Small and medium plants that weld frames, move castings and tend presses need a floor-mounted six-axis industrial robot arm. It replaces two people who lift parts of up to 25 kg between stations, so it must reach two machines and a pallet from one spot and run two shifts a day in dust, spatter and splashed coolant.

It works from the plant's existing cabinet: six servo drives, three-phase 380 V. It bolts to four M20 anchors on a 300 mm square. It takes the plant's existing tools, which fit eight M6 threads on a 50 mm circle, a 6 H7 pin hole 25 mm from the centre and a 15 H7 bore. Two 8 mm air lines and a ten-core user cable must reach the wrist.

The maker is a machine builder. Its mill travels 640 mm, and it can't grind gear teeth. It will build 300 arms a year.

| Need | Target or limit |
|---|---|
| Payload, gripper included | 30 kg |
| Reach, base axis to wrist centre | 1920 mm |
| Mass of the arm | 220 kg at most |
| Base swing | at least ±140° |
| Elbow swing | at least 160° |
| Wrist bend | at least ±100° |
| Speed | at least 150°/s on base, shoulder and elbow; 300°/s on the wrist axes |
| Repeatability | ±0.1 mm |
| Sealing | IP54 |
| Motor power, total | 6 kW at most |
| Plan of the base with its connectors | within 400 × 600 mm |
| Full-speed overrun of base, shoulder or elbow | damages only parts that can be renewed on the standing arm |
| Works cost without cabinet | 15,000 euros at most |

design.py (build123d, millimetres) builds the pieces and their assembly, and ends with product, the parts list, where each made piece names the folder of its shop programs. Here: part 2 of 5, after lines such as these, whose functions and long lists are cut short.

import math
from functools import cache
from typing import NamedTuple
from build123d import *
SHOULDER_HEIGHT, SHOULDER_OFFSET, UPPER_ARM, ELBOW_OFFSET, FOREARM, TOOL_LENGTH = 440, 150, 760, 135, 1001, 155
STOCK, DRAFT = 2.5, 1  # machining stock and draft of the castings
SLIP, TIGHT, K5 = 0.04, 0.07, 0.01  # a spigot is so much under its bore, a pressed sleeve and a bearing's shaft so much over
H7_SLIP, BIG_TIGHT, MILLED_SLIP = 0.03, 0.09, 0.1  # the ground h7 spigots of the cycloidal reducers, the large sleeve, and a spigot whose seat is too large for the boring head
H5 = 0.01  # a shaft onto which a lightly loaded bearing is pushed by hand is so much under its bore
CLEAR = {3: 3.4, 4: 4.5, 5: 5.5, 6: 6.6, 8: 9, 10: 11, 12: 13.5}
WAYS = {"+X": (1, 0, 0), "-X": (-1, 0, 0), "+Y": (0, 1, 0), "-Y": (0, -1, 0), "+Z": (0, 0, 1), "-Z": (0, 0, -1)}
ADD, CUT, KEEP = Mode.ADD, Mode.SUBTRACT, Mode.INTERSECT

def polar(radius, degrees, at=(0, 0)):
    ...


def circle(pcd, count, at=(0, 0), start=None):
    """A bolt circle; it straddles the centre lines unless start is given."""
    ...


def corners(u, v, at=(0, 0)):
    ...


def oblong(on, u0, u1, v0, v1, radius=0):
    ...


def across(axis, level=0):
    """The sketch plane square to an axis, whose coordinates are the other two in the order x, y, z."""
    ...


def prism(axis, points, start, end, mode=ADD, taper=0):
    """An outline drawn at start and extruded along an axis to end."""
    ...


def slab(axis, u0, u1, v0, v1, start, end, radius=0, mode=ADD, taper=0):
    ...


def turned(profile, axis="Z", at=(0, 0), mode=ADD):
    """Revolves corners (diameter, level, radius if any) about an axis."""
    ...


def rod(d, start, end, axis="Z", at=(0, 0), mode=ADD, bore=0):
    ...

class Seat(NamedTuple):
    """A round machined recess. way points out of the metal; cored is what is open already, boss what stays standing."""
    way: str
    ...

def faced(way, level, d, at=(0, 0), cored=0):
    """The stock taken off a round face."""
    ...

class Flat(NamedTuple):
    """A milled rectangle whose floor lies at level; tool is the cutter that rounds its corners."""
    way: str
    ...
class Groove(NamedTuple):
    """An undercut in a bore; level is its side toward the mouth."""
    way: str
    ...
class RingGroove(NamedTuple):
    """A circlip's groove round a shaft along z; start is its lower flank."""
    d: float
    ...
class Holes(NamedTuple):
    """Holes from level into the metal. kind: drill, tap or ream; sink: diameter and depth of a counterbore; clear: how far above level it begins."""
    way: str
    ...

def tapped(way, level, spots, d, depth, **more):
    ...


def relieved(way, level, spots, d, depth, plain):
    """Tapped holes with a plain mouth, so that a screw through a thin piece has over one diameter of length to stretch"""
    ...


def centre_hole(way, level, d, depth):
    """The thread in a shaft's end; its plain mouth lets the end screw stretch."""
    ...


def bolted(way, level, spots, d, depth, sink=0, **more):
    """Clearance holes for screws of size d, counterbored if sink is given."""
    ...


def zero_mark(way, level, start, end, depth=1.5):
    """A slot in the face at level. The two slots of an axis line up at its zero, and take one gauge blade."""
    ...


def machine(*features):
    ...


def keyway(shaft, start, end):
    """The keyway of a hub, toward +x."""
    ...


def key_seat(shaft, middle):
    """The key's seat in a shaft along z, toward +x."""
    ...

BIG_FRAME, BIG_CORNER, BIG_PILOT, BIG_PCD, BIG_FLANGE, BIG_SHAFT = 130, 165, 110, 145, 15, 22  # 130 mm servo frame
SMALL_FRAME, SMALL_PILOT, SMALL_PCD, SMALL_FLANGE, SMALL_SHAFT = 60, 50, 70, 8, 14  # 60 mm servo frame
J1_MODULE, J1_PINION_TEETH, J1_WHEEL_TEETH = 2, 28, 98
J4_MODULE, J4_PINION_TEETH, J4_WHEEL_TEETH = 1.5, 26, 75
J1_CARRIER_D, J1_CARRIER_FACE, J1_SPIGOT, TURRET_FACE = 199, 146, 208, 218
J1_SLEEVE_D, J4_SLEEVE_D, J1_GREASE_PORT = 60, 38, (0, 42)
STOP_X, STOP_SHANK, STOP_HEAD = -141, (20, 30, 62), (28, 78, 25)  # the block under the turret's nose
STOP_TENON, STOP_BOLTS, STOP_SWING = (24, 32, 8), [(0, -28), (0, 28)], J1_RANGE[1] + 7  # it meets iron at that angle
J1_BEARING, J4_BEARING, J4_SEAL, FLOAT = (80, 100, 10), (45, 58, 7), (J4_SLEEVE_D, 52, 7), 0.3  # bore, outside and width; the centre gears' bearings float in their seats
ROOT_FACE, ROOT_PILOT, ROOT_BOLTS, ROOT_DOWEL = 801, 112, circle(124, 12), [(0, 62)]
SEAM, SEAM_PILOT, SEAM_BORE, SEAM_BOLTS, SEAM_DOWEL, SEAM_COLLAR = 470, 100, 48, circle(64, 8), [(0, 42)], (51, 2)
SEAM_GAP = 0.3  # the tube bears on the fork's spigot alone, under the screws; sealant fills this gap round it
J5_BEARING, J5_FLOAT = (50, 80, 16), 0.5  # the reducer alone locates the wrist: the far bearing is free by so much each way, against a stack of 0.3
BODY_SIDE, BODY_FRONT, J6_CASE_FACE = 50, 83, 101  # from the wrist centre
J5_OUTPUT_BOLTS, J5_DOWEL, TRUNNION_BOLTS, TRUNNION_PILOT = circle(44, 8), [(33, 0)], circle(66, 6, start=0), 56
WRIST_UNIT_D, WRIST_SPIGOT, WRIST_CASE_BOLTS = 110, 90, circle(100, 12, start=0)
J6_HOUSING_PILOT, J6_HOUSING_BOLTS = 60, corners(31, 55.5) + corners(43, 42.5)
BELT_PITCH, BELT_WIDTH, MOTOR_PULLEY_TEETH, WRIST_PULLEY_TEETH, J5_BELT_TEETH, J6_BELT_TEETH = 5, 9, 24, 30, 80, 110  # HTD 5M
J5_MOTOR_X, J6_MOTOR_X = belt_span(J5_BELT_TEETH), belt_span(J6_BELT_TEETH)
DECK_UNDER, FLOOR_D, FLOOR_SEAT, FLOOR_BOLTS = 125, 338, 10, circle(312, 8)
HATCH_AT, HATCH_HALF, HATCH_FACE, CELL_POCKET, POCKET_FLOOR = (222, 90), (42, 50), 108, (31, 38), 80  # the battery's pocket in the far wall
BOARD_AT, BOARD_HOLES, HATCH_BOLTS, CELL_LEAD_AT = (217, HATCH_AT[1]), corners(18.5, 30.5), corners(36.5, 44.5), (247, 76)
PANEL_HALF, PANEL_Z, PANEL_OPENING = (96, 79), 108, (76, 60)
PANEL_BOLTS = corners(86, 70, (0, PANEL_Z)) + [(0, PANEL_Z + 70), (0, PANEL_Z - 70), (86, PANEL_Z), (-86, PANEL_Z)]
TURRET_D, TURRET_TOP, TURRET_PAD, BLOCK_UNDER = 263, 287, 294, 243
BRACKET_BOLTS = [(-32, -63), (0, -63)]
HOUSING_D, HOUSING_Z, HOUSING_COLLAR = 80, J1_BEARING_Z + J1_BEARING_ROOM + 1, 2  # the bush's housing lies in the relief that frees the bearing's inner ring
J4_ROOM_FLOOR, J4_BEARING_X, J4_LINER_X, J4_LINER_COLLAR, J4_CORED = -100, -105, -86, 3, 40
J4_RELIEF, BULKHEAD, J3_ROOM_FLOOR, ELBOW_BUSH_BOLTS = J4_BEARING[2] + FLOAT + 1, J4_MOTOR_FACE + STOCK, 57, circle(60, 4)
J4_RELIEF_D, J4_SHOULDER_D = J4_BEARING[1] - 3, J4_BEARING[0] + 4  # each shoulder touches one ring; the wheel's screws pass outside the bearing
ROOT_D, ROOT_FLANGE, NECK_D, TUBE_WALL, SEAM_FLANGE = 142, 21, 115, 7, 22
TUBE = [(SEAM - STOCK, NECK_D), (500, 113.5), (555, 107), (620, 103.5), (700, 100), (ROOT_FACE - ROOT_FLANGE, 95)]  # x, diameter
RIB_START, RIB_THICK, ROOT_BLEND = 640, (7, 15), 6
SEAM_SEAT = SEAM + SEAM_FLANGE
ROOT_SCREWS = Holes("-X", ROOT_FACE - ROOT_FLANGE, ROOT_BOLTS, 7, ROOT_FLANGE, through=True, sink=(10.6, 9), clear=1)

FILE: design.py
TUBE_CUTS = [
    faced("+X", ROOT_FACE, ROOT_D + 6, cored=78), Seat("+X", ROOT_FACE, ROOT_PILOT, 5, cored=78), Holes("+X", ROOT_FACE, ROOT_DOWEL, 6, 9, "ream"),
    zero_mark("+X", ROOT_FACE, (ROOT_D / 2 - 2, 0), (ROOT_D / 2 + 1, 0), 4),
    faced("-X", SEAM, NECK_D + 6, cored=42), Seat("-X", SEAM, SEAM_PILOT, 5, cored=42), Seat("-X", SEAM + 5, SEAM_BORE, SEAM_FLANGE - 2, cored=42),
    Groove("-X", SEAM_SEAT, 80, 4, SEAM_BORE), bolted("-X", SEAM + 5, SEAM_BOLTS, 8, SEAM_FLANGE - 4), Holes("-X", SEAM + 5, SEAM_DOWEL, 6, 9, "ream")]


def tube_profile(rows, less):
    """The half section under a smooth line through rows."""
    points = [(x, d / 2 - less) for x, d in rows]
    with BuildSketch() as sketch:
        with BuildLine():
            Spline(*points)
            Polyline(points[-1], (points[-1][0], 0), (points[0][0], 0), points[0])
        make_face()
    return sketch.sketch


@cache
def tube_outside():
    front = ROOT_FACE - ROOT_FLANGE
    with BuildPart() as rib:
        with BuildSketch(Plane.XZ):
            with BuildLine():
                ThreePointArc((RIB_START, 50), (715, 57.5), (front + 1, ROOT_D / 2 - 0.6))
                Polyline((front + 1, ROOT_D / 2 - 0.6), (front + 1, 40), (RIB_START, 40), (RIB_START, 50))
            make_face()
        extrude(amount=10, both=True)
        thin, thick = RIB_THICK
        prism("Z", [(RIB_START - 5, -thin / 2 - 0.5), (front + 5, -thick / 2 - 0.5), (front + 5, thick / 2 + 0.5), (RIB_START - 5, thin / 2 + 0.5)], 35, 75, KEEP, DRAFT)
    with BuildPart() as tube:
        revolve(tube_profile(TUBE, 0), Axis.X)
        turned([(0, front - 1.5), (ROOT_D, front + 0.5, 1), (ROOT_D, ROOT_FACE + STOCK), (0, ROOT_FACE + STOCK)], "X")
        fillet([e for e in tube.edges() if abs(e.center().X - front) < 2 and e.bounding_box().size.Y < ROOT_D - 10], ROOT_BLEND)
        add([rib.part.rotate(Axis.X, 90 * k) for k in range(4)])
    return tube.part


@cache
def tube_room():
    with BuildPart() as room:
        revolve(tube_profile([(SEAM_SEAT + STOCK, 108), *TUBE[2:]], TUBE_WALL), Axis.X)
        turned([(0, SEAM - 15), (42, SEAM - 15), (42, 700), (80, 760), (80, ROOT_FACE + 15), (0, ROOT_FACE + 15)], "X")
    return room.part


def make_forearm_tube():
    with BuildPart() as tube:
        add(tube_outside())
        add(tube_room(), mode=CUT)
        machine(*TUBE_CUTS, ROOT_SCREWS)
    return tube.part


# ---------------------------------------------------------------- Wrist fork and its covers; their origin is the wrist centre
FORK_NOSE, FORK_TAIL, FORK_CORNER, FORK_REAR, FORK_SIDE, FORK_GAP, CROTCH = 64, 58.5, 254, 276, 102, 52, 92
RIM, TRAY_FLOOR, CHEEK_SEAT = 9, 86, 76  # the J5 unit's seat lies high in the cheek, where a drill and a tap of usual length reach it beside the rim
J5_SEAT, J5_BEARING_Y = (TRAY_FLOOR - J5_BEARING[2] - k * J5_FLOAT for k in (2, 1))  # the floor of the far bearing's seat, and the trunnion's shoulder
COVER_EDGE, COVER_TOP, COVER_WALL = 3, 21, 4
CROWN = (28.5, 24, 239, 244)  # the cover's flat: nose, tail, corner, rear
COVER_BOLTS = [(-59.8, 0), (73, 57.8), (73, -57.8), (206, 54.9), (206, -54.9), (FORK_REAR - 4.6, 0)]
PLATE_BOLTS, RETAINER_BOLTS = (20, 40), circle(96, 4)
AIR_OUTLETS, USER_OUTLET, OUTLET_SEAT = [(189, -54), (156, 62)], (126, 44), 58  # each stands behind a motor, where a finger reaches it from the side


def side_outline(on, nose, tail, corner, rear, radius):
    """A round nose, two flanks that close in, and a bowed tail."""
    with BuildSketch(on) as sketch:
        with BuildLine():
            tip = polar(nose, 90 - math.degrees(math.asin((nose - tail) / corner)))
            ThreePointArc(tip, (-nose, 0), (tip[0], -tip[1]))
            Line((tip[0], -tip[1]), (corner, -tail))
            ThreePointArc((corner, -tail), (rear, 0), (corner, tail))
            Line((corner, tail), tip)
        make_face()
        fillet(sketch.vertices().group_by(Axis.X)[-1], radius)
    return sketch.sketch


def fork_outline(on, inset=0):
    return side_outline(on, FORK_NOSE - inset, FORK_TAIL - inset, FORK_CORNER - 0.4 * inset, FORK_REAR - inset, 14 - inset)


def side_cuts(way, x):
    """What both sides of the fork have: the cover's face and the seat of a motor plate."""
    s = sum(WAYS[way])
    return [Flat(way, s * FORK_SIDE, (-FORK_NOSE - 10, FORK_REAR + 10), (-FORK_NOSE - 10, FORK_NOSE + 10)), relieved(way, s * FORK_SIDE, COVER_BOLTS, 4, 10.5, 2),
            Flat(way, s * TRAY_FLOOR, (x - 36, x + 36), (-48.5, 48.5), 8), tapped(way, s * TRAY_FLOOR, corners(*PLATE_BOLTS, (x, 0)), 5, 11, through=True)]


FORK_CUTS = [
    *side_cuts("-Y", J5_MOTOR_X), Seat("-Y", -FORK_SIDE, WRIST_UNIT_D + 1, FORK_SIDE - CHEEK_SEAT, cored=84), Seat("-Y", -CHEEK_SEAT, WRIST_SPIGOT, CHEEK_SEAT - FORK_GAP + 0.5, cored=84),
    *side_cuts("+Y", J6_MOTOR_X), faced("+Y", TRAY_FLOOR, 108, cored=72), Seat("+Y", TRAY_FLOOR, J5_BEARING[1], TRAY_FLOOR - J5_SEAT, cored=72), Seat("+Y", J5_SEAT, 77, 18, cored=72, lead=0),
    relieved("+Y", TRAY_FLOOR, RETAINER_BOLTS, 4, 11.5, 3),
    faced("+X", SEAM + 5, NECK_D + 8, cored=SEAM_BORE), Seat("+X", SEAM + 5, 142, 5 + SEAM_GAP, boss=SEAM_PILOT - SLIP), Seat("+X", SEAM + 5, SEAM_COLLAR[0] + 1, SEAM_COLLAR[1] + 0.3, cored=SEAM_BORE, lead=0),
    tapped("+X", SEAM + 5, SEAM_BOLTS, 8, 20), Holes("+X", SEAM + 5, SEAM_DOWEL, 6, 9, "ream")]
FORK_JIG = [tapped("-Y", -CHEEK_SEAT, WRIST_CASE_BOLTS, 4, 9)]
FORK_TOP = [Holes("+Z", OUTLET_SEAT + 4, AIR_OUTLETS, 10, 15, "tap", True, (17, 4)), Holes("+Z", OUTLET_SEAT + 4, [USER_OUTLET], 16, 15, "tap", True, (24, 4)),
            zero_mark("+Z", FORK_NOSE, (0, FORK_GAP + 1), (0, FORK_GAP + 15))]


@cache
def fork_outside():
    side = FORK_SIDE + STOCK + 0.6
    with BuildPart() as plan:
        for end in (-70, 70):
            slab("Z", -80, 300, -side, side, 0, end, taper=DRAFT)
    with BuildPart() as gap:
        with BuildSketch(Plane.XZ):
            with BuildLine():
                Polyline((-90, -70), (CROTCH + 12, -70), (CROTCH + 2, -54), (CROTCH, 0), (CROTCH + 2, 54), (CROTCH + 12, 70), (-90, 70), close=True)
            make_face()
        extrude(amount=60, both=True)
        prism("X", [(FORK_GAP, 0), (FORK_GAP + 1.3, 71), (-FORK_GAP - 1.3, 71), (-FORK_GAP, 0), (-FORK_GAP - 1.3, -71), (FORK_GAP + 1.3, -71)], -95, 120, KEEP)
    with BuildPart() as fork:
        extrude(fork_outline(Plane.XZ), 110, both=True)
        add(plan.part, mode=KEEP)
        add(gap.part, mode=CUT)
        turned([(0, 240), (NECK_D + 1, 240), (NECK_D + 1, 400), (NECK_D, SEAM + 5 + STOCK), (0, SEAM + 5 + STOCK)], "X")
    return fork.part


@cache
def fork_room():
    """The motor bay, which is closed and sheds its 50 W through the walls, the two belt trays and the cable way"""
    with BuildPart() as room:
        prism("Y", [(CROTCH + 8, -52), (FORK_CORNER, -50), (FORK_REAR - 12, 0), (FORK_CORNER, 50), (CROTCH + 8, 52)], -TRAY_FLOOR + 10, TRAY_FLOOR - 10)
        fillet(room.edges(), 5)
        slab("Y", CROTCH + 7.5, J6_MOTOR_X + 34, -32, 32, -FORK_SIDE, FORK_SIDE, 3)
        for side in (-1, 1):
            extrude(fork_outline(across("Y", side * (TRAY_FLOOR + STOCK)), RIM), 30, dir=(0, side, 0))
        turned([(0, -100), (84, -100), (84, -45), (72, 45), (72, 100), (0, 100)], "Y")
        neck = NECK_D - 2 * TUBE_WALL - 2
        turned([(0, 230), (neck, 230), (neck, SEAM - 32, 10), (SEAM_BORE, SEAM - 23, 3), (SEAM_BORE, SEAM + 20), (0, SEAM + 20)], "X")
    return room.part


def make_wrist_fork():
    with BuildPart() as fork:
        add(fork_outside())
        add(fork_room(), mode=CUT)
        machine(*FORK_CUTS, *FORK_TOP, *FORK_JIG)
    return fork.part


COVER_SCREWS = bolted("+Z", COVER_EDGE + 1, COVER_BOLTS, 4, COVER_EDGE + 1, 1, clear=8)
COVER_CUTS = [Flat("-Z", 0, (-FORK_NOSE - 10, FORK_REAR + 10), (-FORK_NOSE - 10, FORK_NOSE + 10)), COVER_SCREWS]


def cover_outside():
    with BuildPart() as cover:
        loft([fork_outline(Plane.XY.offset(-STOCK)), fork_outline(Plane.XY.offset(COVER_EDGE), 0.2), side_outline(Plane.XY.offset(COVER_TOP), *CROWN, 4)], ruled=True)
    return cover.part


def cover_room():
    nose, tail, corner, rear = CROWN
    with BuildPart() as room:
        loft([fork_outline(Plane.XY.offset(-STOCK - 1), RIM - 0.3), fork_outline(Plane.XY.offset(COVER_EDGE - 0.5), RIM),
              side_outline(Plane.XY.offset(COVER_TOP - COVER_WALL), nose - 1, tail - 1, corner - 1, rear - 1, 4)], ruled=True)
    return room.part


def make_side_cover():
    with BuildPart() as cover:
        add(cover_outside())
        add(cover_room(), mode=CUT)
        machine(*COVER_CUTS)
    return cover.part


# ---------------------------------------------------------------- Wrist body and J6 housing; their origin is the wrist centre
BODY_HALF, BODY_ROUND, BODY_INSIDE, BODY_RADIUS, BODY_FLANGE = (49, 61.5), 21, 36, 57, 15
BEVEL_BEARINGS, BEVEL_BORE, BEVEL_NOSE, BEVEL_LIP = (37, 83), 32, 33, 94  # from the wrist centre
J5_OUTPUT_SCREWS = bolted("+Y", -BODY_INSIDE, J5_OUTPUT_BOLTS, 6, BODY_SIDE - BODY_INSIDE, 1)
BODY_CUTS = [
    faced("-Y", -BODY_SIDE, 88), Seat("-Y", -BODY_SIDE, 28, 4), Holes("-Y", -BODY_SIDE, J5_DOWEL, 6, 8, "ream"),
    faced("+Y", BODY_SIDE, 88, cored=50), Seat("+Y", BODY_SIDE, TRUNNION_PILOT, 15, cored=50), tapped("+Y", BODY_SIDE, TRUNNION_BOLTS, 4, 9.5), J5_OUTPUT_SCREWS,
    Flat("-X", -BODY_FRONT, (-60, 60), (-73, 73), depth=4), Seat("-X", -BODY_FRONT, J6_HOUSING_PILOT, 13, cored=54), tapped("-X", -BODY_FRONT, J6_HOUSING_BOLTS, 4, 9.5),
    zero_mark("+Z", BODY_RADIUS, (0, 22), (0, 42), 2.5)]
BODY_JIG = [tapped("+X", BODY_RADIUS, [(0, 0)], 6, 10, through=True)]  # grease port


@cache
def body_outside():
    (wide, high), front = BODY_HALF, -BODY_FRONT - STOCK
    with BuildSketch(across("Y")) as side:
        with BuildLine():
            ThreePointArc((0, -BODY_RADIUS), (BODY_RADIUS, 0), (0, BODY_RADIUS))
            Polyline((0, BODY_RADIUS), (front + 4, BODY_RADIUS), (front + 4, -BODY_RADIUS), (0, -BODY_RADIUS))
        make_face()
    with BuildPart() as flange:
        for end in (-wide, wide):
            slab("Y", front - 0.9, BODY_FLANGE - BODY_FRONT, -high - 0.5, high + 0.5, 0, end, taper=DRAFT)
        fillet([e for e in flange.edges() if abs(e.center().Y) > wide - 1 and abs(e.center().Z) > high - 2], BODY_ROUND)
    with BuildPart() as body:
        for way in ("-Y", "+Y"):
            extrude(side.sketch, wide - 0.5, dir=WAYS[way], taper=DRAFT)
        fillet([e for e in body.edges() if abs(e.center().Y) > wide - 1 and e.center().X > BODY_FLANGE - BODY_FRONT], 15)
        add(flange.part)
        for side in (-1, 1):
            turned([(0, side * 40), (81, side * 40), (78, side * (BODY_SIDE + STOCK)), (0, side * (BODY_SIDE + STOCK))], "Y")
    return body.part


@cache
def body_room():
    """The bevel gear case"""
    with BuildPart() as room:
        turned([(0, -BODY_INSIDE), (98, -BODY_INSIDE, 14), (98, BODY_INSIDE, 14), (50, BODY_INSIDE), (50, 62), (0, 62)], "Y")
        turned([(0, -10), (70, -10), (70, -71, 4), (54, -71), (54, -95), (0, -95)], "X")
    return room.part


def make_wrist_body():
    with BuildPart() as body:
        add(body_outside())
        add(body_room(), mode=CUT)
        machine(*BODY_CUTS, *BODY_JIG)
    return body.part


def bevel_bore(cored=0):
    """The bore for the two bearings of a bevel shaft, DIN 472 groove and lip"""
    first, second = BEVEL_BEARINGS
    return [Seat("-Z", BEVEL_NOSE, BEVEL_BORE, second + 9 - BEVEL_NOSE, cored=cored), Groove("-Z", first - 1.3, 33.7, 1.3, BEVEL_BORE)]


J6_EAR_FACE, J6_COLLAR_D, J6_MARK_Y = BODY_FRONT + 8, WRIST_UNIT_D + 1, 8
J6_HOUSING_SCREWS = bolted("+Z", J6_EAR_FACE, J6_HOUSING_BOLTS, 4, J6_EAR_FACE - BODY_FRONT)
J6_HOUSING_CUTS = [
    Seat("+Z", J6_CASE_FACE, 156, J6_CASE_FACE - J6_EAR_FACE, boss=J6_COLLAR_D), zero_mark("+Z", J6_CASE_FACE, (J6_COLLAR_D / 2 - 2, J6_MARK_Y), (J6_COLLAR_D / 2 + 1, J6_MARK_Y), 4),
    faced("+Z", J6_CASE_FACE, 122), Seat("+Z", J6_CASE_FACE, WRIST_SPIGOT, J6_CASE_FACE - BEVEL_LIP), tapped("+Z", J6_CASE_FACE, WRIST_CASE_BOLTS, 4, 10), J6_HOUSING_SCREWS,
    faced("-Z", BEVEL_NOSE, 50), Seat("-Z", BODY_FRONT - 8, 150, 8, boss=J6_HOUSING_PILOT - SLIP), Holes("-Z", BEVEL_NOSE, [(0, 0)], 27, BEVEL_LIP - BEVEL_NOSE, through=True), *bevel_bore(27)]


@cache
def j6_housing_casting():
    """Along z, from the wrist centre toward the tool."""
    wide, high = BODY_HALF
    with BuildPart() as housing:
        top, parting, collar = J6_CASE_FACE + STOCK, J6_EAR_FACE + STOCK, J6_COLLAR_D + 2 * STOCK
        slab("Z", -wide - 0.2, wide + 0.2, -high - 0.2, high + 0.2, parting, BODY_FRONT - STOCK, BODY_ROUND, taper=DRAFT)
        turned([(0, top), (collar - 0.6, top), (collar, parting), (collar - 0.6, J6_EAR_FACE + 0.5), (J6_COLLAR_D, J6_EAR_FACE + 0.5), (J6_COLLAR_D - 1, BODY_FRONT - STOCK), (J6_HOUSING_PILOT + 6, BODY_FRONT - STOCK), (J6_HOUSING_PILOT + 5, BODY_FRONT - 8),
                (46, BODY_FRONT - 8, 3), (44, BEVEL_NOSE - STOCK), (0, BEVEL_NOSE - STOCK)])
    return housing.part


def make_j6_housing():
    with BuildPart() as housing:
        add(j6_housing_casting())
        machine(*J6_HOUSING_CUTS)
    return housing.part


# ---------------------------------------------------------------- Turned pieces, each along z
def broken(profile, size=0.5):
    """A section (diameter, level) with a lead-in chamfer on every outer corner."""
    points = [Vector(d / 2, z) for d, z in profile]
    sense = sum(a.cross(b).Z for a, b in zip(points, points[1:] + points[:1]))
    section = []
    for before, corner, after in zip(points[-1:] + points, points, points[1:] + points[:1]):
        a, b = corner - before, after - corner
        sharp = corner.X > 0 and a.cross(b).Z * sense > 0 and abs(a.dot(b)) < 1e-6 and min(a.length, b.length) > 2.2 * size
        section += [corner - a.normalized() * size, corner + b.normalized() * size] if sharp else [corner]
    return [(round(2 * p.X, 3), round(p.Y, 3)) for p in section]


def spur(module, teeth, level, backlash):
    """The outline of an involute gear of 20 degrees, with a tooth toward +x."""
    pitch = module * teeth / 2
    base, tip, root = pitch * math.cos(math.radians(20)), pitch + module, pitch - 1.25 * module
    involute = lambda r: math.tan(a := math.acos(min(base / r, 1))) - a
    half = lambda r: math.degrees((math.pi * module / 2 - backlash) / (2 * pitch) + involute(pitch) - involute(r))
    low = max(base, pitch - 0.9 * module)
    foot = half(low) + math.degrees(0.22 * module / root)
    with BuildLine() as tooth:
        for side in (-1, 1):
            Line(polar(root, side * foot), polar(low, side * half(low)))
            ThreePointArc(*[polar(r, side * half(r)) for r in (low, pitch, tip)])
        Line(polar(tip, -half(tip)), polar(tip, half(tip)))
        Line(polar(root, foot), polar(root, 360 / teeth - foot))
    with BuildSketch(Plane.XY.offset(level)) as gear:
        make_face([edge.rotate(Axis.Z, 360 * k / teeth) for k in range(teeth) for edge in tooth.edges()])
    return gear.sketch


# The spur gears are hobbed last, in steel that is bought hardened and tempered, so that no quench distorts them: their flanks bear 610 MPa at the motors' peak, and may bear 720.
# The J1 mesh has 0.08 of backlash, 0.04 at the wrist. The shop has no gear grinder for case-hardened teeth
class Teeth(NamedTuple):
    module: float
    count: int
    start: float
    end: float

    def outside(self):
        return self.module * (self.count + 2)

    def backlash(self):
        return 0.02 * self.module

    def cut(self):
        with BuildPart() as gaps:
            rod(self.outside() + 2, self.start - 0.5, self.end + 0.5)
            extrude(spur(self.module, self.count, self.start - 1, self.backlash()), self.end - self.start + 2, mode=CUT)
        add(gaps.part, mode=CUT)


def lathe_piece(section, *features, key=None):
    """A revolved section with its teeth, holes and keyway."""
    with BuildPart() as piece:
        turned(section)
        machine(*features)
        if key:
            keyway(*key)
    return piece.part


SLEEVE_COLLAR = J1_CARRIER_FACE - 5
SLEEVE_BORE, SLEEVE_TOP, LINER_BORE, LINER_END, LINER_TOP = 54, 289, 47, DECK_UNDER - 7, 291.5
# The turret's lip seal is lowered blind onto the sleeve: the liner's collar and the sleeve's end make the cone that DIN 3760 asks for
SLEEVE_END_D, SLEEVE_CONE, LINER_END_D = J1_SLEEVE_D - 2, 3, J1_SLEEVE_D - 4
J1_SLEEVE = broken([(SLEEVE_BORE, DECK_UNDER + 1), (J1_SLEEVE_D + BIG_TIGHT, DECK_UNDER + 1), (J1_SLEEVE_D + BIG_TIGHT, SLEEVE_COLLAR), (70, SLEEVE_COLLAR), (70, J1_CARRIER_FACE - 0.1),
                    (J1_SLEEVE_D, J1_CARRIER_FACE - 0.1), (J1_SLEEVE_D, SLEEVE_TOP - SLEEVE_CONE), (SLEEVE_END_D, SLEEVE_TOP), (SLEEVE_BORE + 2, SLEEVE_TOP), (SLEEVE_BORE, SLEEVE_TOP - 1)], 1)
J1_LINER = broken([(LINER_BORE, LINER_END + 6), (LINER_BORE + 1.4, LINER_END + 2), (LINER_BORE + 4.5, LINER_END), (SLEEVE_BORE - 0.4, LINER_END), (SLEEVE_BORE - 0.4, SLEEVE_TOP - 21),  # its bell mouth keeps the cables off the steel
                   (SLEEVE_BORE + BIG_TIGHT, SLEEVE_TOP - 20), (SLEEVE_BORE + BIG_TIGHT, SLEEVE_TOP), (SLEEVE_END_D, SLEEVE_TOP), (SLEEVE_END_D, SLEEVE_TOP + 0.7), (LINER_END_D, LINER_TOP), (LINER_BORE, LINER_TOP)], 0.4)
# The bush's housing holds the lip seal. Its ledge carries the two bushes 5.5 over the liner, its wall closes their slits, and its rim stops the ring at 15% of squeeze, 13 above the wet pad
FITTED = 0.85  # what is left of a flat rubber's thickness
BUSH_THICK, BUSH_POCKET, BUSH_LEDGE, BUSH_Z, J1_SEAL = 6, 56, 49, LINER_TOP + 5.5, (J1_SLEEVE_D, 75, 8)
HOUSING_TOP, HOUSING_RIM, BUSH_BOLTS = BUSH_Z + 2 * FITTED * BUSH_THICK, 78, [polar(33.5, side * angle) for side in (1, -1) for angle in (35, 108)]  # the shoulder drum hangs over its front
HOUSING_TAPS = tapped("+Z", HOUSING_TOP, BUSH_BOLTS, 4, 9)
BUSH_HOUSING = broken([(J1_SEAL[1], HOUSING_Z), (88, HOUSING_Z), (88, HOUSING_Z + HOUSING_COLLAR), (HOUSING_D + TIGHT, HOUSING_Z + HOUSING_COLLAR), (HOUSING_D + TIGHT, TURRET_PAD), (HOUSING_RIM, TURRET_PAD + 3),
                       (HOUSING_RIM, HOUSING_TOP), (BUSH_POCKET, HOUSING_TOP), (BUSH_POCKET, BUSH_Z), (BUSH_LEDGE, BUSH_Z), (BUSH_LEDGE, BUSH_Z - 3), (62, BUSH_Z - 3), (62, HOUSING_Z + J1_SEAL[2]), (J1_SEAL[1], HOUSING_Z + J1_SEAL[2])])
J1_WHEEL_Z, J1_WHEEL_PILOT, J1_WHEEL_SEAT, J1_WHEEL_BOLTS = 246, 76, J1_BEARING[0] + K5, circle(98, 6)
J1_WHEEL_TEETH_CUT, J1_PINION_TEETH_CUT = Teeth(J1_MODULE, J1_WHEEL_TEETH, 6, 22), Teeth(J1_MODULE, J1_PINION_TEETH, 31, 49)
J1_WHEEL_SCREWS = bolted("+Z", 22, J1_WHEEL_BOLTS, 6, 22, 7)

J1_WHEEL = broken([(64, 4), (J1_WHEEL_PILOT, 4), (J1_WHEEL_PILOT, 0), (112, 0), (112, 6), (J1_WHEEL_TEETH_CUT.outside(), 6), (J1_WHEEL_TEETH_CUT.outside(), 22), (85, 22), (85, 25),
                   (J1_WHEEL_SEAT, 25), (J1_WHEEL_SEAT, 35), (64, 35)])
J1_PINION_KEY = (BIG_SHAFT, 0, 37.5)
J1_PINION = broken([(BIG_SHAFT, 0), (40, 0), (40, 31), (J1_PINION_TEETH_CUT.outside(), 31), (J1_PINION_TEETH_CUT.outside(), 49), (30, 49), (30, 37.5), (BIG_SHAFT, 37.5)])
J4_WHEEL_X, J4_WHEEL_THICK, J4_INPUT_D, J4_HOLLOW, J4_WHEEL_SEAT, J4_WHEEL_BOLTS = -108, 22, 76, J4_SLEEVE_D + 2, J4_BEARING[0] + K5, circle(66, 6)
J4_WHEEL_SHOULDER, J4_WHEEL_END = (J4_WHEEL_X - J4_BEARING_X - width for width in (0, J4_BEARING[2]))
J4_WHEEL_TEETH_CUT, J4_PINION_TEETH_CUT = Teeth(J4_MODULE, J4_WHEEL_TEETH, 0, 16), Teeth(J4_MODULE, J4_PINION_TEETH, 19, 37)
J4_WHEEL_SCREWS = bolted("-Z", 0, J4_WHEEL_BOLTS, 4, J4_WHEEL_THICK, 5)
J4_WHEEL = broken([(J4_HOLLOW, J4_WHEEL_END), (J4_WHEEL_SEAT, J4_WHEEL_END), (J4_WHEEL_SEAT, J4_WHEEL_SHOULDER), (J4_SHOULDER_D, J4_WHEEL_SHOULDER), (J4_SHOULDER_D, 0), (J4_WHEEL_TEETH_CUT.outside(), 0), (J4_WHEEL_TEETH_CUT.outside(), 16),
                   (84, 16), (84, J4_WHEEL_THICK + 3), (J4_INPUT_D, J4_WHEEL_THICK + 3), (J4_INPUT_D, J4_WHEEL_THICK), (J4_HOLLOW, J4_WHEEL_THICK)])
J4_PINION_KEY = (SMALL_SHAFT, 0, 21.5)
J4_PINION = broken([(SMALL_SHAFT, 0), (26, 0), (26, 19), (J4_PINION_TEETH_CUT.outside(), 19), (J4_PINION_TEETH_CUT.outside(), 37), (20, 37), (20, 21.5), (SMALL_SHAFT, 21.5)])
RING_THICK, RING_TOP, RING_HUB, RING_PILOT, RING_BOLTS, MAIN_BORE, MAIN_BOLTS = 8, 12, 4, 50, circle(66, 12), 84, circle(100, 16)  # its hub goes into the main bearing, and meets the reducer there
RING_SCREWS = bolted("+Z", RING_TOP, RING_BOLTS, 5, RING_TOP + RING_HUB)
MAIN_SCREWS = Holes("+Z", RING_TOP, MAIN_BOLTS, CLEAR[5], RING_TOP, through=True, sink=(9, 5.2))
RING_CUTS = [RING_SCREWS, MAIN_SCREWS, tapped("+Z", RING_THICK, ROOT_BOLTS, 6, RING_THICK, through=True), Holes("+Z", RING_THICK, [(y, -z) for y, z in ROOT_DOWEL], 6, RING_THICK, "ream", True)]
J4_RING = broken([(J4_SLEEVE_D, 3 - RING_HUB), (RING_PILOT, 3 - RING_HUB), (RING_PILOT, -RING_HUB), (MAIN_BORE - SLIP, -RING_HUB), (MAIN_BORE - SLIP, 0), (136, 0), (136, RING_THICK),
                  (ROOT_PILOT - MILLED_SLIP, RING_THICK), (ROOT_PILOT - MILLED_SLIP, RING_TOP), (J4_SLEEVE_D, RING_TOP)])
# The J4 sleeve goes blind into its lip seal, against the lip: its end is the cone that DIN 3760 asks for
J4_SLEEVE_BORE, J4_SLEEVE_LONG, J4_SLEEVE_SEAT, J4_SLEEVE_END_D = 34, 114, RING_TOP + RING_HUB - 3, J4_SLEEVE_D - 3
J4_SLEEVE = broken([(J4_SLEEVE_BORE, 0.2 - J4_SLEEVE_LONG), (J4_SLEEVE_BORE + 0.4, -J4_SLEEVE_LONG), (J4_SLEEVE_END_D, -J4_SLEEVE_LONG), (J4_SLEEVE_D - SLIP, SLEEVE_CONE - J4_SLEEVE_LONG),
                    (J4_SLEEVE_D - SLIP, -J4_SLEEVE_SEAT - 1), (J4_SLEEVE_D + TIGHT, -J4_SLEEVE_SEAT), (J4_SLEEVE_D + TIGHT, 0), (44, 0), (44, 3), (J4_SLEEVE_BORE, 3)], 0.8)


def bell_mouths(bore, rear, front):
    """The bore of a liner, from front to rear."""
    mouth = [(2.4, 0), (0.7, 1.5), (0, 4)]
    return [(bore + more, front - depth) for more, depth in mouth] + [(bore + more, rear + depth) for more, depth in mouth[::-1]]


# The J4 liner stands still with the elbow and its bush: its collar is shut in behind the lip seal, and the sleeve that turns round it keeps it straight. The seam's liner bears the twisting bundle halfway to the wrist
J4_LINER_ENDS, SEAM_LINER_ENDS = (-3.5, 126), (-30, 28)
J4_LINER = broken([(36, J4_LINER_ENDS[0]), (36, 0), (J4_SEAL[1] + BIG_TIGHT, 0), (J4_SEAL[1] + BIG_TIGHT, J4_LINER_COLLAR), (J4_SLEEVE_BORE - 0.6, J4_LINER_COLLAR), (J4_SLEEVE_BORE - 0.6, J4_LINER_ENDS[1]),
                   *bell_mouths(29, *J4_LINER_ENDS)], 0.3)
SEAM_LINER = broken([(42, SEAM_LINER_ENDS[0]), (42, -SEAM_COLLAR[1]), (SEAM_COLLAR[0], -SEAM_COLLAR[1]), (SEAM_COLLAR[0], 0), (SEAM_BORE + BIG_TIGHT, 0), (SEAM_BORE + BIG_TIGHT, 15), (42, 20), (42, SEAM_LINER_ENDS[1]),
                     *bell_mouths(36, *SEAM_LINER_ENDS)], 0.4)
TRUNNION_SCREWS = bolted("-Z", BODY_SIDE, TRUNNION_BOLTS, 4, 6)
TRUNNION_CUTS = [TRUNNION_SCREWS, bevel_bore()[1]]
# The far bearing goes on last, over the trunnion's screws, where no anvil can back it: it is a push fit, between the shoulder and a circlip
TRUNNION_GROOVE = RingGroove(47, J5_BEARING_Y + J5_BEARING[2], 2.15, J5_BEARING[0])  # DIN 471, 50 x 2
PULLEY_NOSE = BEVEL_BEARINGS[1] + 9
TRUNNION = broken([(BEVEL_BORE, BEVEL_NOSE), (TRUNNION_PILOT - SLIP, BEVEL_NOSE), (TRUNNION_PILOT - SLIP, BODY_SIDE), (76, BODY_SIDE), (76, BODY_SIDE + 6), (56, BODY_SIDE + 6), (56, J5_BEARING_Y),
                   (J5_BEARING[0] - H5, J5_BEARING_Y), (J5_BEARING[0] - H5, BEVEL_LIP), (27, BEVEL_LIP), (27, PULLEY_NOSE), (BEVEL_BORE, PULLEY_NOSE)])
BEVEL_FRONT, BEVEL_BACK, BEVEL_KEY_Z, BEVEL_SEAT, HUB_END, HUB_KEY_Z = 17, 34.5, 27, 15 + K5, 109, 100.5  # a shim pack keeps the gear's hub clear of the circlip
SHAFT_ENDS = [centre_hole("-Z", BEVEL_FRONT + 0.5, 4, 11), centre_hole("+Z", HUB_END - 0.5, 4, 11)]
SHAFT_KEY_SEATS = [key_seat(12, BEVEL_KEY_Z), key_seat(SMALL_SHAFT, HUB_KEY_Z)]
BEVEL_SHAFT = broken([(0, BEVEL_FRONT + 0.5), (11.98, BEVEL_FRONT + 0.5), (11.98, BEVEL_BEARINGS[0] + 0.3), (BEVEL_SEAT, BEVEL_BEARINGS[0] + 0.3), (BEVEL_SEAT, BEVEL_BEARINGS[0] + 9), (19, BEVEL_BEARINGS[0] + 9),
                      (19, BEVEL_BEARINGS[1]), (BEVEL_SEAT, BEVEL_BEARINGS[1]), (BEVEL_SEAT, PULLEY_NOSE - 0.3), (13.98, PULLEY_NOSE - 0.3), (13.98, HUB_END - 0.5), (0, HUB_END - 0.5)], 0.4)
BELT_Y, BELT_LAND, GROOVE_WIDTH, GROOVE_DEPTH = 108, 0.572, 3.1, 2.2  # HTD 5M
PULLEY_KEY, PULLEY_FACE = (SMALL_SHAFT, PULLEY_NOSE, HUB_END), (BELT_Y - 6, BELT_Y + 6)
pulley_d = lambda teeth: round(teeth * BELT_PITCH / math.pi - 2 * BELT_LAND, 2)
WRIST_PULLEY = broken([(SMALL_SHAFT, PULLEY_NOSE), (21, PULLEY_NOSE), (21, BEVEL_LIP + 1), (32, BEVEL_LIP + 1), (32, PULLEY_FACE[0]), (pulley_d(WRIST_PULLEY_TEETH), PULLEY_FACE[0]),
                       (pulley_d(WRIST_PULLEY_TEETH), PULLEY_FACE[1]), (20, PULLEY_FACE[1]), (20, HUB_END), (SMALL_SHAFT, HUB_END)], 0.3)
FLANGE_D, FLANGE_BACK, FLANGE_PILOT, FLANGE_BOLTS = 86, 141, 40, circle(76, 16, start=0)
FLANGE_SCREWS = bolted("+Z", TOOL_LENGTH, FLANGE_BOLTS, 3, TOOL_LENGTH - FLANGE_BACK, 3.2)
FLANGE_CUTS = [FLANGE_SCREWS, tapped("+Z", TOOL_LENGTH, circle(50, 8), 6, 9), Holes("+Z", TOOL_LENGTH, [(-25, 0)], 6, 8, "ream"),
               zero_mark("+Z", TOOL_LENGTH, (FLANGE_D / 2 - 1, J6_MARK_Y), (FLANGE_D / 2 + 1, J6_MARK_Y), 3)]
FLANGE_RIM_HOLES, FLANGE_RIM_Z = (123.75, 146.25), FLANGE_BACK + 4
TOOL_FLANGE = broken([(0, FLANGE_BACK + 3), (FLANGE_PILOT, FLANGE_BACK + 3), (FLANGE_PILOT, FLANGE_BACK), (FLANGE_D, FLANGE_BACK), (FLANGE_D, TOOL_LENGTH), (15, TOOL_LENGTH), (15, TOOL_LENGTH - 8), (0, TOOL_LENGTH - 8)])


def make_j1_sleeve():
    return lathe_piece(J1_SLEEVE)


def make_j1_liner():
    return lathe_piece(J1_LINER)


def make_bush_housing():
    return lathe_piece(BUSH_HOUSING, HOUSING_TAPS)


def make_j1_wheel():
    return lathe_piece(J1_WHEEL, J1_WHEEL_TEETH_CUT, J1_WHEEL_SCREWS)


def make_j1_pinion():
    return lathe_piece(J1_PINION, J1_PINION_TEETH_CUT, key=J1_PINION_KEY)


def make_j4_wheel():
    return lathe_piece(J4_WHEEL, J4_WHEEL_TEETH_CUT, J4_WHEEL_SCREWS)


def make_j4_pinion():
    return lathe_piece(J4_PINION, J4_PINION_TEETH_CUT, key=J4_PINION_KEY)


def make_j4_output_ring():
    return lathe_piece(J4_RING, *RING_CUTS)


def make_j4_sleeve():
    return lathe_piece(J4_SLEEVE)


def make_j4_liner():
    return lathe_piece(J4_LINER)


def make_seam_liner():
    return lathe_piece(SEAM_LINER)


def make_trunnion():
    return lathe_piece(TRUNNION, TRUNNION_GROOVE, *TRUNNION_CUTS)


def make_bevel_shaft():
    return lathe_piece(BEVEL_SHAFT, *SHAFT_ENDS, *SHAFT_KEY_SEATS)


def pulley_grooves(teeth, start, end):
    with BuildSketch(Plane.XY.offset(start)) as grooves:
        with PolarLocations(pulley_d(teeth) / 2, teeth):
            SlotOverall(2 * GROOVE_DEPTH, GROOVE_WIDTH)
    extrude(grooves.sketch, end - start, mode=CUT)


def make_wrist_pulley():
    with BuildPart() as pulley:
        turned(WRIST_PULLEY)
        pulley_grooves(WRIST_PULLEY_TEETH, *PULLEY_FACE)
        keyway(*PULLEY_KEY)
    return pulley.part


def make_tool_flange():
    with BuildPart() as flange:
        turned(TOOL_FLANGE)
        machine(*FLANGE_CUTS)
        for angle in FLANGE_RIM_HOLES:
            with Locations(Plane((*polar(FLANGE_D / 2, angle), FLANGE_RIM_Z), z_dir=(*polar(1, angle), 0))):
                Hole(1.5, 3)
    return flange.part


# ---------------------------------------------------------------- Stop, plates and brackets
TENON_HALF, TENON_LENGTH, TENON_CORNER = [(size - 0.1) / 2 for size in STOP_TENON[:2]], STOP_TENON[2] - 0.5, 5
HEAD_CORNER, SHANK_CORNER, SHANK_ROOT = 10, 1, 3
STOP_SCREWS = Holes("-Z", -STOP_HEAD[2], STOP_BOLTS, CLEAR[12], STOP_HEAD[2], through=True, sink=(19, 13))


def make_j1_stop():
    """Its shank bears the drive's peak, 18 kN, without yielding, and is the weakest link: it folds at 1600 N m, or 40 kN on the dog's edge, which rise to 56 as it hardens.
    Of a crash at full speed and reach, 1580 J with the rotor, the brake takes 610 and the shank the rest, in 30 degrees of bend or 24 mm; each screw then holds 69 kN of its 82.
    With its screws out, it drops 8 mm and comes away to the front, and is renewed on the standing robot."""
    (x, y), (head_x, head_y, head), (shank_x, shank_y, shank) = TENON_HALF, STOP_HEAD, STOP_SHANK
    with BuildPart() as stop:
        slab("Z", -head_x / 2, head_x / 2, -head_y / 2, head_y / 2, 0, -head, HEAD_CORNER)
        slab("Z", -shank_x / 2, shank_x / 2, -shank_y / 2, shank_y / 2, -head, -head - shank, SHANK_CORNER)
        fillet(stop.faces().filter_by(Axis.Z).sort_by(Axis.Z)[1].inner_wires()[0].edges(), SHANK_ROOT)
        slab("Z", -x, x, -y, y, 0, TENON_LENGTH, TENON_CORNER)
        chamfer(stop.faces().sort_by(Axis.Z)[-1].edges(), 1)
        machine(STOP_SCREWS)
    return stop.part


class Blank(NamedTuple):
    """Sheet that is cut flat: its outline, round holes (diameter, spots) and other openings, all as sketches on z = 0."""
    thickness: float
    edge: object
    holes: list = ()
    openings: list = ()

    def sketch(self):
        with BuildSketch() as flat:
            add(self.edge)
            for d, spots in self.holes:
                with Locations(*spots):
                    Circle(d / 2, mode=CUT)
            for opening in self.openings:
                add(opening, mode=CUT)
        return flat.sketch


def disc(d):
    with BuildSketch() as sketch:
        Circle(d / 2)
    return sketch.sketch


def centred(width, height, radius, at=(0, 0)):
    return oblong(Plane.XY, at[0] - width / 2, at[0] + width / 2, at[1] - height / 2, at[1] + height / 2, radius)


def flat_piece(blank, *features):
    with BuildPart() as piece:
        extrude(blank.sketch(), blank.thickness)
        machine(*features)
    return piece.part


# The connector plate with its fittings, the battery board and its lid
PANEL_THICK, GASKET_THICK, BOARD_SIZE, BOARD_THICK, STANDOFF = 5, 2, (46, 70), 1.6, 8
POWER_AT, ENCODER_AT, USER_AT, AIR_AT, EARTH_AT = (-16, 4), (50, 4), (-63, 42), [(-63, 14), (-63, -14)], (17, -48)  # the two connectors are 57 wide over their levers
HOLDER_AT, CELL_PLUG_AT = (3, 25), (-14, -14)  # the cell holder's plus pin, and the socket of the lead
HOLDER_PEGS = [(HOLDER_AT[0] + 6, HOLDER_AT[1] - 2.75), (HOLDER_AT[0] - 6, HOLDER_AT[1] - 49.23)]
STANDOFF_TAP, STANDOFF_STUD, LID_THICK, EARTH_WASHER, LUG_THICK = tapped("+Z", STANDOFF, [(0, 0)], 3, 5.5), 6, 3, 0.6, 1
RELIEF_AT, RELIEF_FOOT, RELIEF_LEG, RELIEF_LONG, RELIEF_THICK = -50, 38, 52, 114, 4  # the bracket that holds the harness behind the plate
RELIEF_X, RELIEF_BOLTS, RELIEF_CLIP = (RELIEF_AT - 18, RELIEF_AT + 18), corners(6, 0, (RELIEF_AT, 43))[:2], (RELIEF_AT, 104)
PANEL_HOLES = (CLEAR[5], [(y, z - PANEL_Z) for y, z in PANEL_BOLTS])
PANEL_TAPS = [tapped("+Z", PANEL_THICK, corners(16, 51.5, POWER_AT) + corners(16, 51.5, ENCODER_AT), 4, PANEL_THICK, through=True),  # size 16B connector: 103 x 32
              tapped("+Z", PANEL_THICK, [EARTH_AT], 5, PANEL_THICK, through=True), tapped("+Z", PANEL_THICK, [(x, -y) for x, y in RELIEF_BOLTS], 4, PANEL_THICK, through=True)]
FLOOR_THICK, BUSH_RING_THICK, ELBOW_RING_THICK, PLATE_THICK = 2, 5, 4, 6
ELBOW_BUSH_D, SPREAD, LAY = 72, 1.4, circle(15, 6)  # a bush's holes lie as the cables do in their bundle, spread by this factor


class Core(NamedTuple):
    """A cable or hose, and its place in the close-packed bundles of the base, the upper arm and the forearm."""
    d: float
    base: tuple
    arm: tuple = None
    forearm: tuple = None


CABLES = {
    "J1 power": Core(10, (10.8, 3.6)), "J1 encoder": Core(5.5, (12.7, -4.7)), "J2 power": Core(10, (5.2, -10.1)), "J2 encoder": Core(5.5, (-1.8, -13.4)),
    "J3 power": Core(10, (-8.1, -7.5), (7.7, -3.3)), "J3 encoder": Core(5.5, (-13.5, -1.9), (3.7, -10)), "J4 power": Core(6.5, (6.9, 11), (-5, 8.8)), "J4 encoder": Core(5.5, (1.4, 13.6), (-10.1, 3.3)),
    "J5 power": Core(6.5, (0.3, 7.7), (-4.2, 2.4), LAY[5]), "J5 encoder": Core(5.5, (3.1, 2.4), (1.1, 5.2), LAY[4]), "J6 power": Core(6.5, (-0.8, -2.8), (7.8, 4.9), LAY[3]), "J6 encoder": Core(5.5, (5.9, -2.4), (4.2, 9.7), (0, 0)),
    "user": Core(6, (-4, 2.8), (-0.2, -2.5), LAY[1]), "air 1": Core(8, (-6.4, 10.6), (-8.8, -3.3), LAY[2]), "air 2": Core(8, (-11.5, 4.5), (-3, -8.9), LAY[0])}
spread = lambda seat: (SPREAD * seat[0], SPREAD * seat[1])
PLATE_TAPS = tapped("+Z", PLATE_THICK, circle(SMALL_PCD, 4), 5, PLATE_THICK, through=True)
panel_edge = lambda: centred(2 * PANEL_HALF[0], 2 * PANEL_HALF[1], 8)


def connector_plate_blank():
    return Blank(PANEL_THICK, panel_edge(), [PANEL_HOLES, (16.2, [USER_AT, *AIR_AT])], [centred(35, 82, 2, at) for at in (POWER_AT, ENCODER_AT)])


def gasket_blank():
    return Blank(GASKET_THICK, panel_edge(), [PANEL_HOLES], [centred(2 * PANEL_OPENING[0], 2 * PANEL_OPENING[1], 10)])


def floor_plate_blank():
    """Condensate drains by the weep hole in its middle."""
    return Blank(FLOOR_THICK, disc(FLOOR_D - 1.5), [(CLEAR[5], FLOOR_BOLTS), (3, [(0, 0)])])


def floor_gasket_blank():
    return Blank(GASKET_THICK, disc(FLOOR_D - 1.5), [(CLEAR[5], FLOOR_BOLTS), (284, [(0, 0)])])


def half_ring(thickness, bore, d, bolts):
    """Two of them make a ring, which closes round a harness that is in place."""
    with BuildSketch() as sketch:
        Circle(d / 2)
        Circle(bore / 2, mode=CUT)
        split(bisect_by=Plane.ZX.offset(0.25))
    return Blank(thickness, sketch.sketch, [(CLEAR[4], [(x, y) for x, y in bolts if y > 0])])


def cable_bush_blank():
    """It is cut 1.5 over its pocket. A knife cut from each hole to the rim lets the cable in; the cuts of the two layers lean opposite ways, and are not drawn"""
    return Blank(BUSH_THICK, disc(BUSH_POCKET + 1.5), [(core.d, [spread(core.base)]) for core in CABLES.values()])


def bush_ring_blank():
    return half_ring(BUSH_RING_THICK, BUSH_LEDGE, HOUSING_RIM, BUSH_BOLTS)


def elbow_bush_blank():
    """It closes the J4 liner, and so the forearm; it is slit like the bush on the turret"""
    return Blank(BUSH_THICK, disc(ELBOW_BUSH_D), [(CLEAR[4], ELBOW_BUSH_BOLTS), *[(core.d, [spread(core.forearm)]) for core in CABLES.values() if core.forearm]])


def elbow_bush_ring_blank():
    return half_ring(ELBOW_RING_THICK, 36, ELBOW_BUSH_D, ELBOW_BUSH_BOLTS)


def battery_lid_blank():
    return Blank(LID_THICK, centred(2 * HATCH_HALF[0], 2 * HATCH_HALF[1], 6), [(CLEAR[4], HATCH_BOLTS)])


def lid_gasket_blank():
    return battery_lid_blank()._replace(thickness=GASKET_THICK, openings=[centred(2 * CELL_POCKET[0], 2 * CELL_POCKET[1], 4)])


def motor_plate_blank():
    """Its slots set the belt's tension"""
    return Blank(PLATE_THICK, centred(66, 95, 4), [(SMALL_PILOT + 0.2, [(0, 0)])], [centred(10, CLEAR[5], 2.7, at) for at in corners(*PLATE_BOLTS)])


def retainer_blank():
    return Blank(2, disc(106), [(74, [(0, 0)]), (CLEAR[4], RETAINER_BOLTS)])


def end_washer_blank():
    return Blank(2, disc(19), [(CLEAR[4], [(0, 0)])])


def pinion_washer_blank():
    return Blank(3, disc(29), [(CLEAR[6], [(0, 0)])])


def make_connector_plate():
    return flat_piece(connector_plate_blank(), *PANEL_TAPS)


def make_connector_gasket():
    return flat_piece(gasket_blank())


def make_floor_plate():
    return flat_piece(floor_plate_blank())


def make_floor_gasket():
    return flat_piece(floor_gasket_blank())


def make_cable_bush():
    return flat_piece(cable_bush_blank())


def make_bush_ring():
    return flat_piece(bush_ring_blank())


def make_elbow_bush():
    return flat_piece(elbow_bush_blank())


def make_elbow_bush_ring():
    return flat_piece(elbow_bush_ring_blank())


def make_battery_lid():
    return flat_piece(battery_lid_blank())


def make_lid_gasket():
    return flat_piece(lid_gasket_blank())


def make_motor_plate():
    return flat_piece(motor_plate_blank(), PLATE_TAPS)


def make_bearing_retainer():
    return flat_piece(retainer_blank())


def make_end_washer():
    return flat_piece(end_washer_blank())


def make_pinion_washer():
    return flat_piece(pinion_washer_blank())


def make_battery_board():
    return flat_piece(Blank(BOARD_THICK, centred(*BOARD_SIZE, 2), [(3.2, BOARD_HOLES), (2.64, HOLDER_PEGS)]))


def bend(x0, x1, y, z, quadrant, thickness):
    """A quarter bend along x about (y, z), with an inside radius of one thickness."""
    with BuildPart() as quarter:
        rod(4 * thickness, x0, x1, "X", (y, z), bore=2 * thickness)
        slab("X", *sorted((y, y + 3 * thickness * quadrant[0])), *sorted((z, z + 3 * thickness * quadrant[1])), x0, x1, mode=KEEP)
    add(quarter.part)


# These two stand on their foot, z = 0
BRACKET_X, BRACKET_Y, BRACKET_HIGH, BRACKET_THICK, BRACKET_HOLES = (-46, 14), (-75, -40), 56, 5, corners(14, 10, (-23, 33))
RELIEF_CUTS = [bolted("+Z", RELIEF_THICK, RELIEF_BOLTS, 4, RELIEF_THICK), tapped("-Y", RELIEF_LEG, [RELIEF_CLIP], 4, RELIEF_THICK, through=True)]


def make_cable_bracket():
    """Its four holes take the clamp of the user's own hoses."""
    (x0, x1), (front, back), t = BRACKET_X, BRACKET_Y, BRACKET_THICK
    with BuildPart() as bracket:
        slab("Z", x0, x1, front, back - 2 * t, 0, t)
        bend(x0, x1, back - 2 * t, 2 * t, (1, -1), t)
        prism("Y", [(x0, 2 * t), (x1, 2 * t), (x1, BRACKET_HIGH, 4), (x0, BRACKET_HIGH, 4)], back - t, back)
        machine(tapped("-Y", back - t, BRACKET_HOLES, 5, t, through=True))
        with Locations(*[(x, y, t) for x, y in BRACKET_BOLTS]):
            CounterSinkHole(CLEAR[5] / 2, 5.6, counter_sink_angle=90)
    return bracket.part


def make_relief_bracket():
    (x0, x1), t, y = RELIEF_X, RELIEF_THICK, RELIEF_LEG
    with BuildPart() as bracket:
        slab("Z", x0, x1, RELIEF_FOOT, y - t, 0, t)
        bend(x0, x1, y - t, 2 * t, (1, -1), t)
        prism("Y", [(x0, 2 * t), (x1, 2 * t), (x1, RELIEF_LONG, 6), (x0, RELIEF_LONG, 6)], y, y + t)
        machine(*RELIEF_CUTS)
    return bracket.part


# ---------------------------------------------------------------- Servo motors, bought: the flange lies on z = 0, the shaft points to +z, the sockets to +x, or to -z on the wrist motors
BIG_LENGTH, J3_LENGTH, CAP, BIG_SHOULDER, BIG_TIP, BIG_KEY_Z = 207, 186, 45, 8, 45, 26
J4_LENGTH, WRIST_MOTOR_LENGTH, SMALL_SHOULDER, SMALL_TIP, SMALL_KEY_Z = 116, 125, 4, 25, 15
POWER_SOCKET, ENCODER_SOCKET = (93, 79), (58, -25)  # how far they stand from the axis, and before the body's rear face
BIG_NOSE, SMALL_NOSE, BIG_SEAL, SMALL_SEAL = 6, 3, (30, 47, 7), (20, 32, 7)  # the pilots' length, and the oil seals in them


def ring_groove(ring, level, side):
    """A face groove for an O-ring (bore, cord); the metal lies on that side of level."""
    bore, cord = ring
    rod(bore + 2.4 * cord, level, level + side * 0.77 * cord, bore=bore - 0.25 * cord, mode=CUT)


def big_sockets(length):
    return [tapped("+X", POWER_SOCKET[0], [(0, POWER_SOCKET[1] - length)], 16, 9), tapped("+X", ENCODER_SOCKET[0], [(0, ENCODER_SOCKET[1] - length)], 16, 9)]


def make_big_motor(length):
    half = BIG_FRAME / 2
    with BuildPart() as motor:
        slab("Z", -half, half, -half, half, -BIG_FLANGE, 0)
        rod(BIG_CORNER, -BIG_FLANGE, 0, mode=KEEP)
        for u, v in ((half, 44), (44, half)):
            slab("Z", -u, u, -v, v, -length, -BIG_FLANGE, 3)
        turned([(0, 0), (BIG_PILOT - SLIP, 0), (BIG_PILOT - SLIP, BIG_NOSE - 0.5), (BIG_PILOT - 1, BIG_NOSE), (0, BIG_NOSE)])
        turned([(0, -length), (88, -length), (86, -length - 5), (82, -length - CAP, 3), (0, -length - CAP)])  # ribbed encoder cap
        with BuildSketch(Plane.XY.offset(-length - 4)) as flutes:
            with PolarLocations(43, 19, start_angle=45, angular_range=285):
                SlotOverall(11, 5)
        extrude(flutes.sketch, -CAP, mode=CUT)
        slab("X", -20, 20, -length - CAP, -length - 4, 0, ENCODER_SOCKET[0])
        rod(6, 0, ENCODER_SOCKET[0] + 9, "X", (0, -length - 7.5))  # a blanked port
        slab("X", -20, 20, POWER_SOCKET[1] - length - 19, POWER_SOCKET[1] - length + 19, 0, POWER_SOCKET[0])
        slab("X", -20, 20, 20 - length, 57 - length, 0, 85)  # the brake's terminal box
        turned([(0, 7), (30.4, 7), (30.4, -24), (71, -24), (71, 62 - length), (100, 62 - length), (100, 22 - length), (17, 22 - length), (17, -length - 6), (60, -length - 6),
                (60, -length - 36), (0, -length - 36)], mode=CUT)
        machine(bolted("-Z", -BIG_FLANGE, circle(BIG_PCD, 4), 8, BIG_FLANGE), *big_sockets(length))
        rod(BIG_SEAL[1], BIG_NOSE - BIG_SEAL[2], BIG_NOSE, mode=CUT)
    return motor.part


BIG_SHAFT_END, SMALL_SHAFT_END = centre_hole("+Z", BIG_TIP, 6, 17), centre_hole("+Z", SMALL_TIP, 4, 11)


def make_big_rotor(length):
    return lathe_piece([(0, BIG_TIP), (BIG_SHAFT - 1, BIG_TIP), (BIG_SHAFT - 0.02, BIG_TIP - 0.5), (BIG_SHAFT - 0.02, BIG_SHOULDER), (30, BIG_SHOULDER), (30, -26), (70, -26), (70, 68 - length),
                        (16.6, 68 - length), (16.6, -length - 24), (0, -length - 24)], BIG_SHAFT_END, key_seat(BIG_SHAFT, BIG_KEY_Z))


def make_brake(d, rear, width):
    """Coil, armature, lining and back plate."""
    return lathe_piece([(18, rear), (d, rear), (d, rear + 0.6 * width), (d - 8, rear + 0.6 * width), (d - 8, rear + 0.8 * width), (d, rear + 0.8 * width), (d, rear + width), (18, rear + width)])


def make_encoder(d, front, width):
    return lathe_piece([(18, front), (d, front), (d, front - width), (0, front - width), (0, front - width + 2), (18, front - width + 2)])


J4_SOCKETS = tapped("+X", SMALL_FRAME / 2, [(-3, -32), (6, -77), (9, -106)], 3, 4.8)  # power, brake, encoder
WRIST_SOCKETS = tapped("-Z", -WRIST_MOTOR_LENGTH, [(9, 9), (-9, -9)], 3, 4.8)  # power with brake, encoder


def make_small_motor(length, sockets, sealed=False):
    half = SMALL_FRAME / 2
    with BuildPart() as motor:
        slab("Z", -half, half, -half, half, -SMALL_FLANGE, 0, 4)
        for u, v in ((half, 19.5), (19.5, half)):
            slab("Z", -u, u, -v, v, 14 - length, -SMALL_FLANGE, 1.5)
        slab("Z", -half + 3, half, -19, 19, -length, 15 - length, 1.5)
        rod(52, -length, 15 - length)
        turned([(0, 0), (SMALL_PILOT - SLIP, 0), (SMALL_PILOT - SLIP, SMALL_NOSE - 0.5), (SMALL_PILOT - 1, SMALL_NOSE), (0, SMALL_NOSE)])
        turned([(0, 4), (20.4, 4), (20.4, -12), (31, -12), (31, 48 - length), (46, 48 - length), (46, 24 - length), (11, 24 - length), (11, 20 - length), (42, 20 - length), (42, 7.5 - length), (0, 7.5 - length)], mode=CUT)
        machine(bolted("-Z", -SMALL_FLANGE, circle(SMALL_PCD, 4), 5, SMALL_FLANGE), sockets)
        if sealed:
            rod(SMALL_SEAL[1], SMALL_NOSE - SMALL_SEAL[2], SMALL_NOSE, mode=CUT)
    return motor.part


def make_small_rotor(length):
    return lathe_piece([(0, SMALL_TIP), (SMALL_SHAFT - 1, SMALL_TIP), (SMALL_SHAFT - 0.02, SMALL_TIP - 0.5), (SMALL_SHAFT - 0.02, SMALL_SHOULDER), (20, SMALL_SHOULDER), (20, -14), (30, -14), (30, 52 - length),
                        (10.6, 52 - length), (10.6, 11 - length), (0, 11 - length)], SMALL_SHAFT_END, key_seat(SMALL_SHAFT, SMALL_KEY_Z))


PLUG_THREAD, PLUG_SCREW = 6, 3.5


def make_round_plug(d, height):
    return lathe_piece(broken([(0, -PLUG_THREAD), (16, -PLUG_THREAD), (16, 0), (d, 0), (d, height), (0, height)], 1))


def make_block_plug(length, width, height, nose):
    with BuildPart() as plug:
        slab("Z", -length / 2, length / 2, -width / 2, width / 2, 0, height, 2)
        end = length / 2 + nose
        turned([(0, 0), (11, 0), (11, end - 0.6 * nose), (14, end - 0.6 * nose), (14, end, 2), (0, end)], "X", (0, 7.5))
        rod(3, -PLUG_SCREW, 0)
    return plug.part


# ---------------------------------------------------------------- Reducers, bought
class Cycloidal(NamedTuple):
    """A coaxial two-stage cycloidal reducer along z, at the levels that it has in its joint."""
    d: float
    seat: float
    sunk: float
    neck: list  # corners of the case beyond its flange
    face: float
    spigot: float
    carrier: float
    pilot: float
    case_screws: Holes
    output_taps: Holes
    dowel: Holes
    case_ring: tuple
    output_ring: tuple

    def case(self):
        with BuildPart() as case:
            bore, spigot, low = self.carrier + 0.6, self.spigot - H7_SLIP, self.seat - self.sunk
            turned(broken([(bore, low), (spigot, low), (spigot, self.seat), (self.d, self.seat), *self.neck, (bore, self.neck[-1][1])]))
            machine(self.case_screws)
            ring_groove(self.case_ring, self.seat, 1)
        return case.part

    def output(self):
        low = self.seat - self.sunk
        with BuildPart() as carrier:
            turned(broken([(36, low), (self.carrier, low), (self.carrier, self.face), (self.pilot - SLIP, self.face), (self.pilot - SLIP, self.face + 5), (23, self.face + 5), (23, 92), (36, 92)], 1))
            for spot in circle(0.62 * self.carrier, 3, start=90):  # ends of the three crankshafts
                rod(0.24 * self.carrier, low, low + 4, at=spot, bore=0.12 * self.carrier, mode=CUT)
            machine(self.output_taps, self.dowel)
            ring_groove(self.output_ring, self.face, -1)
        return carrier.part


def case_screws(level, seat, pcd, count):
    return Holes("+Z", level, circle(pcd, count), CLEAR[8], level - seat, through=True, sink=(13.6, 8.5))
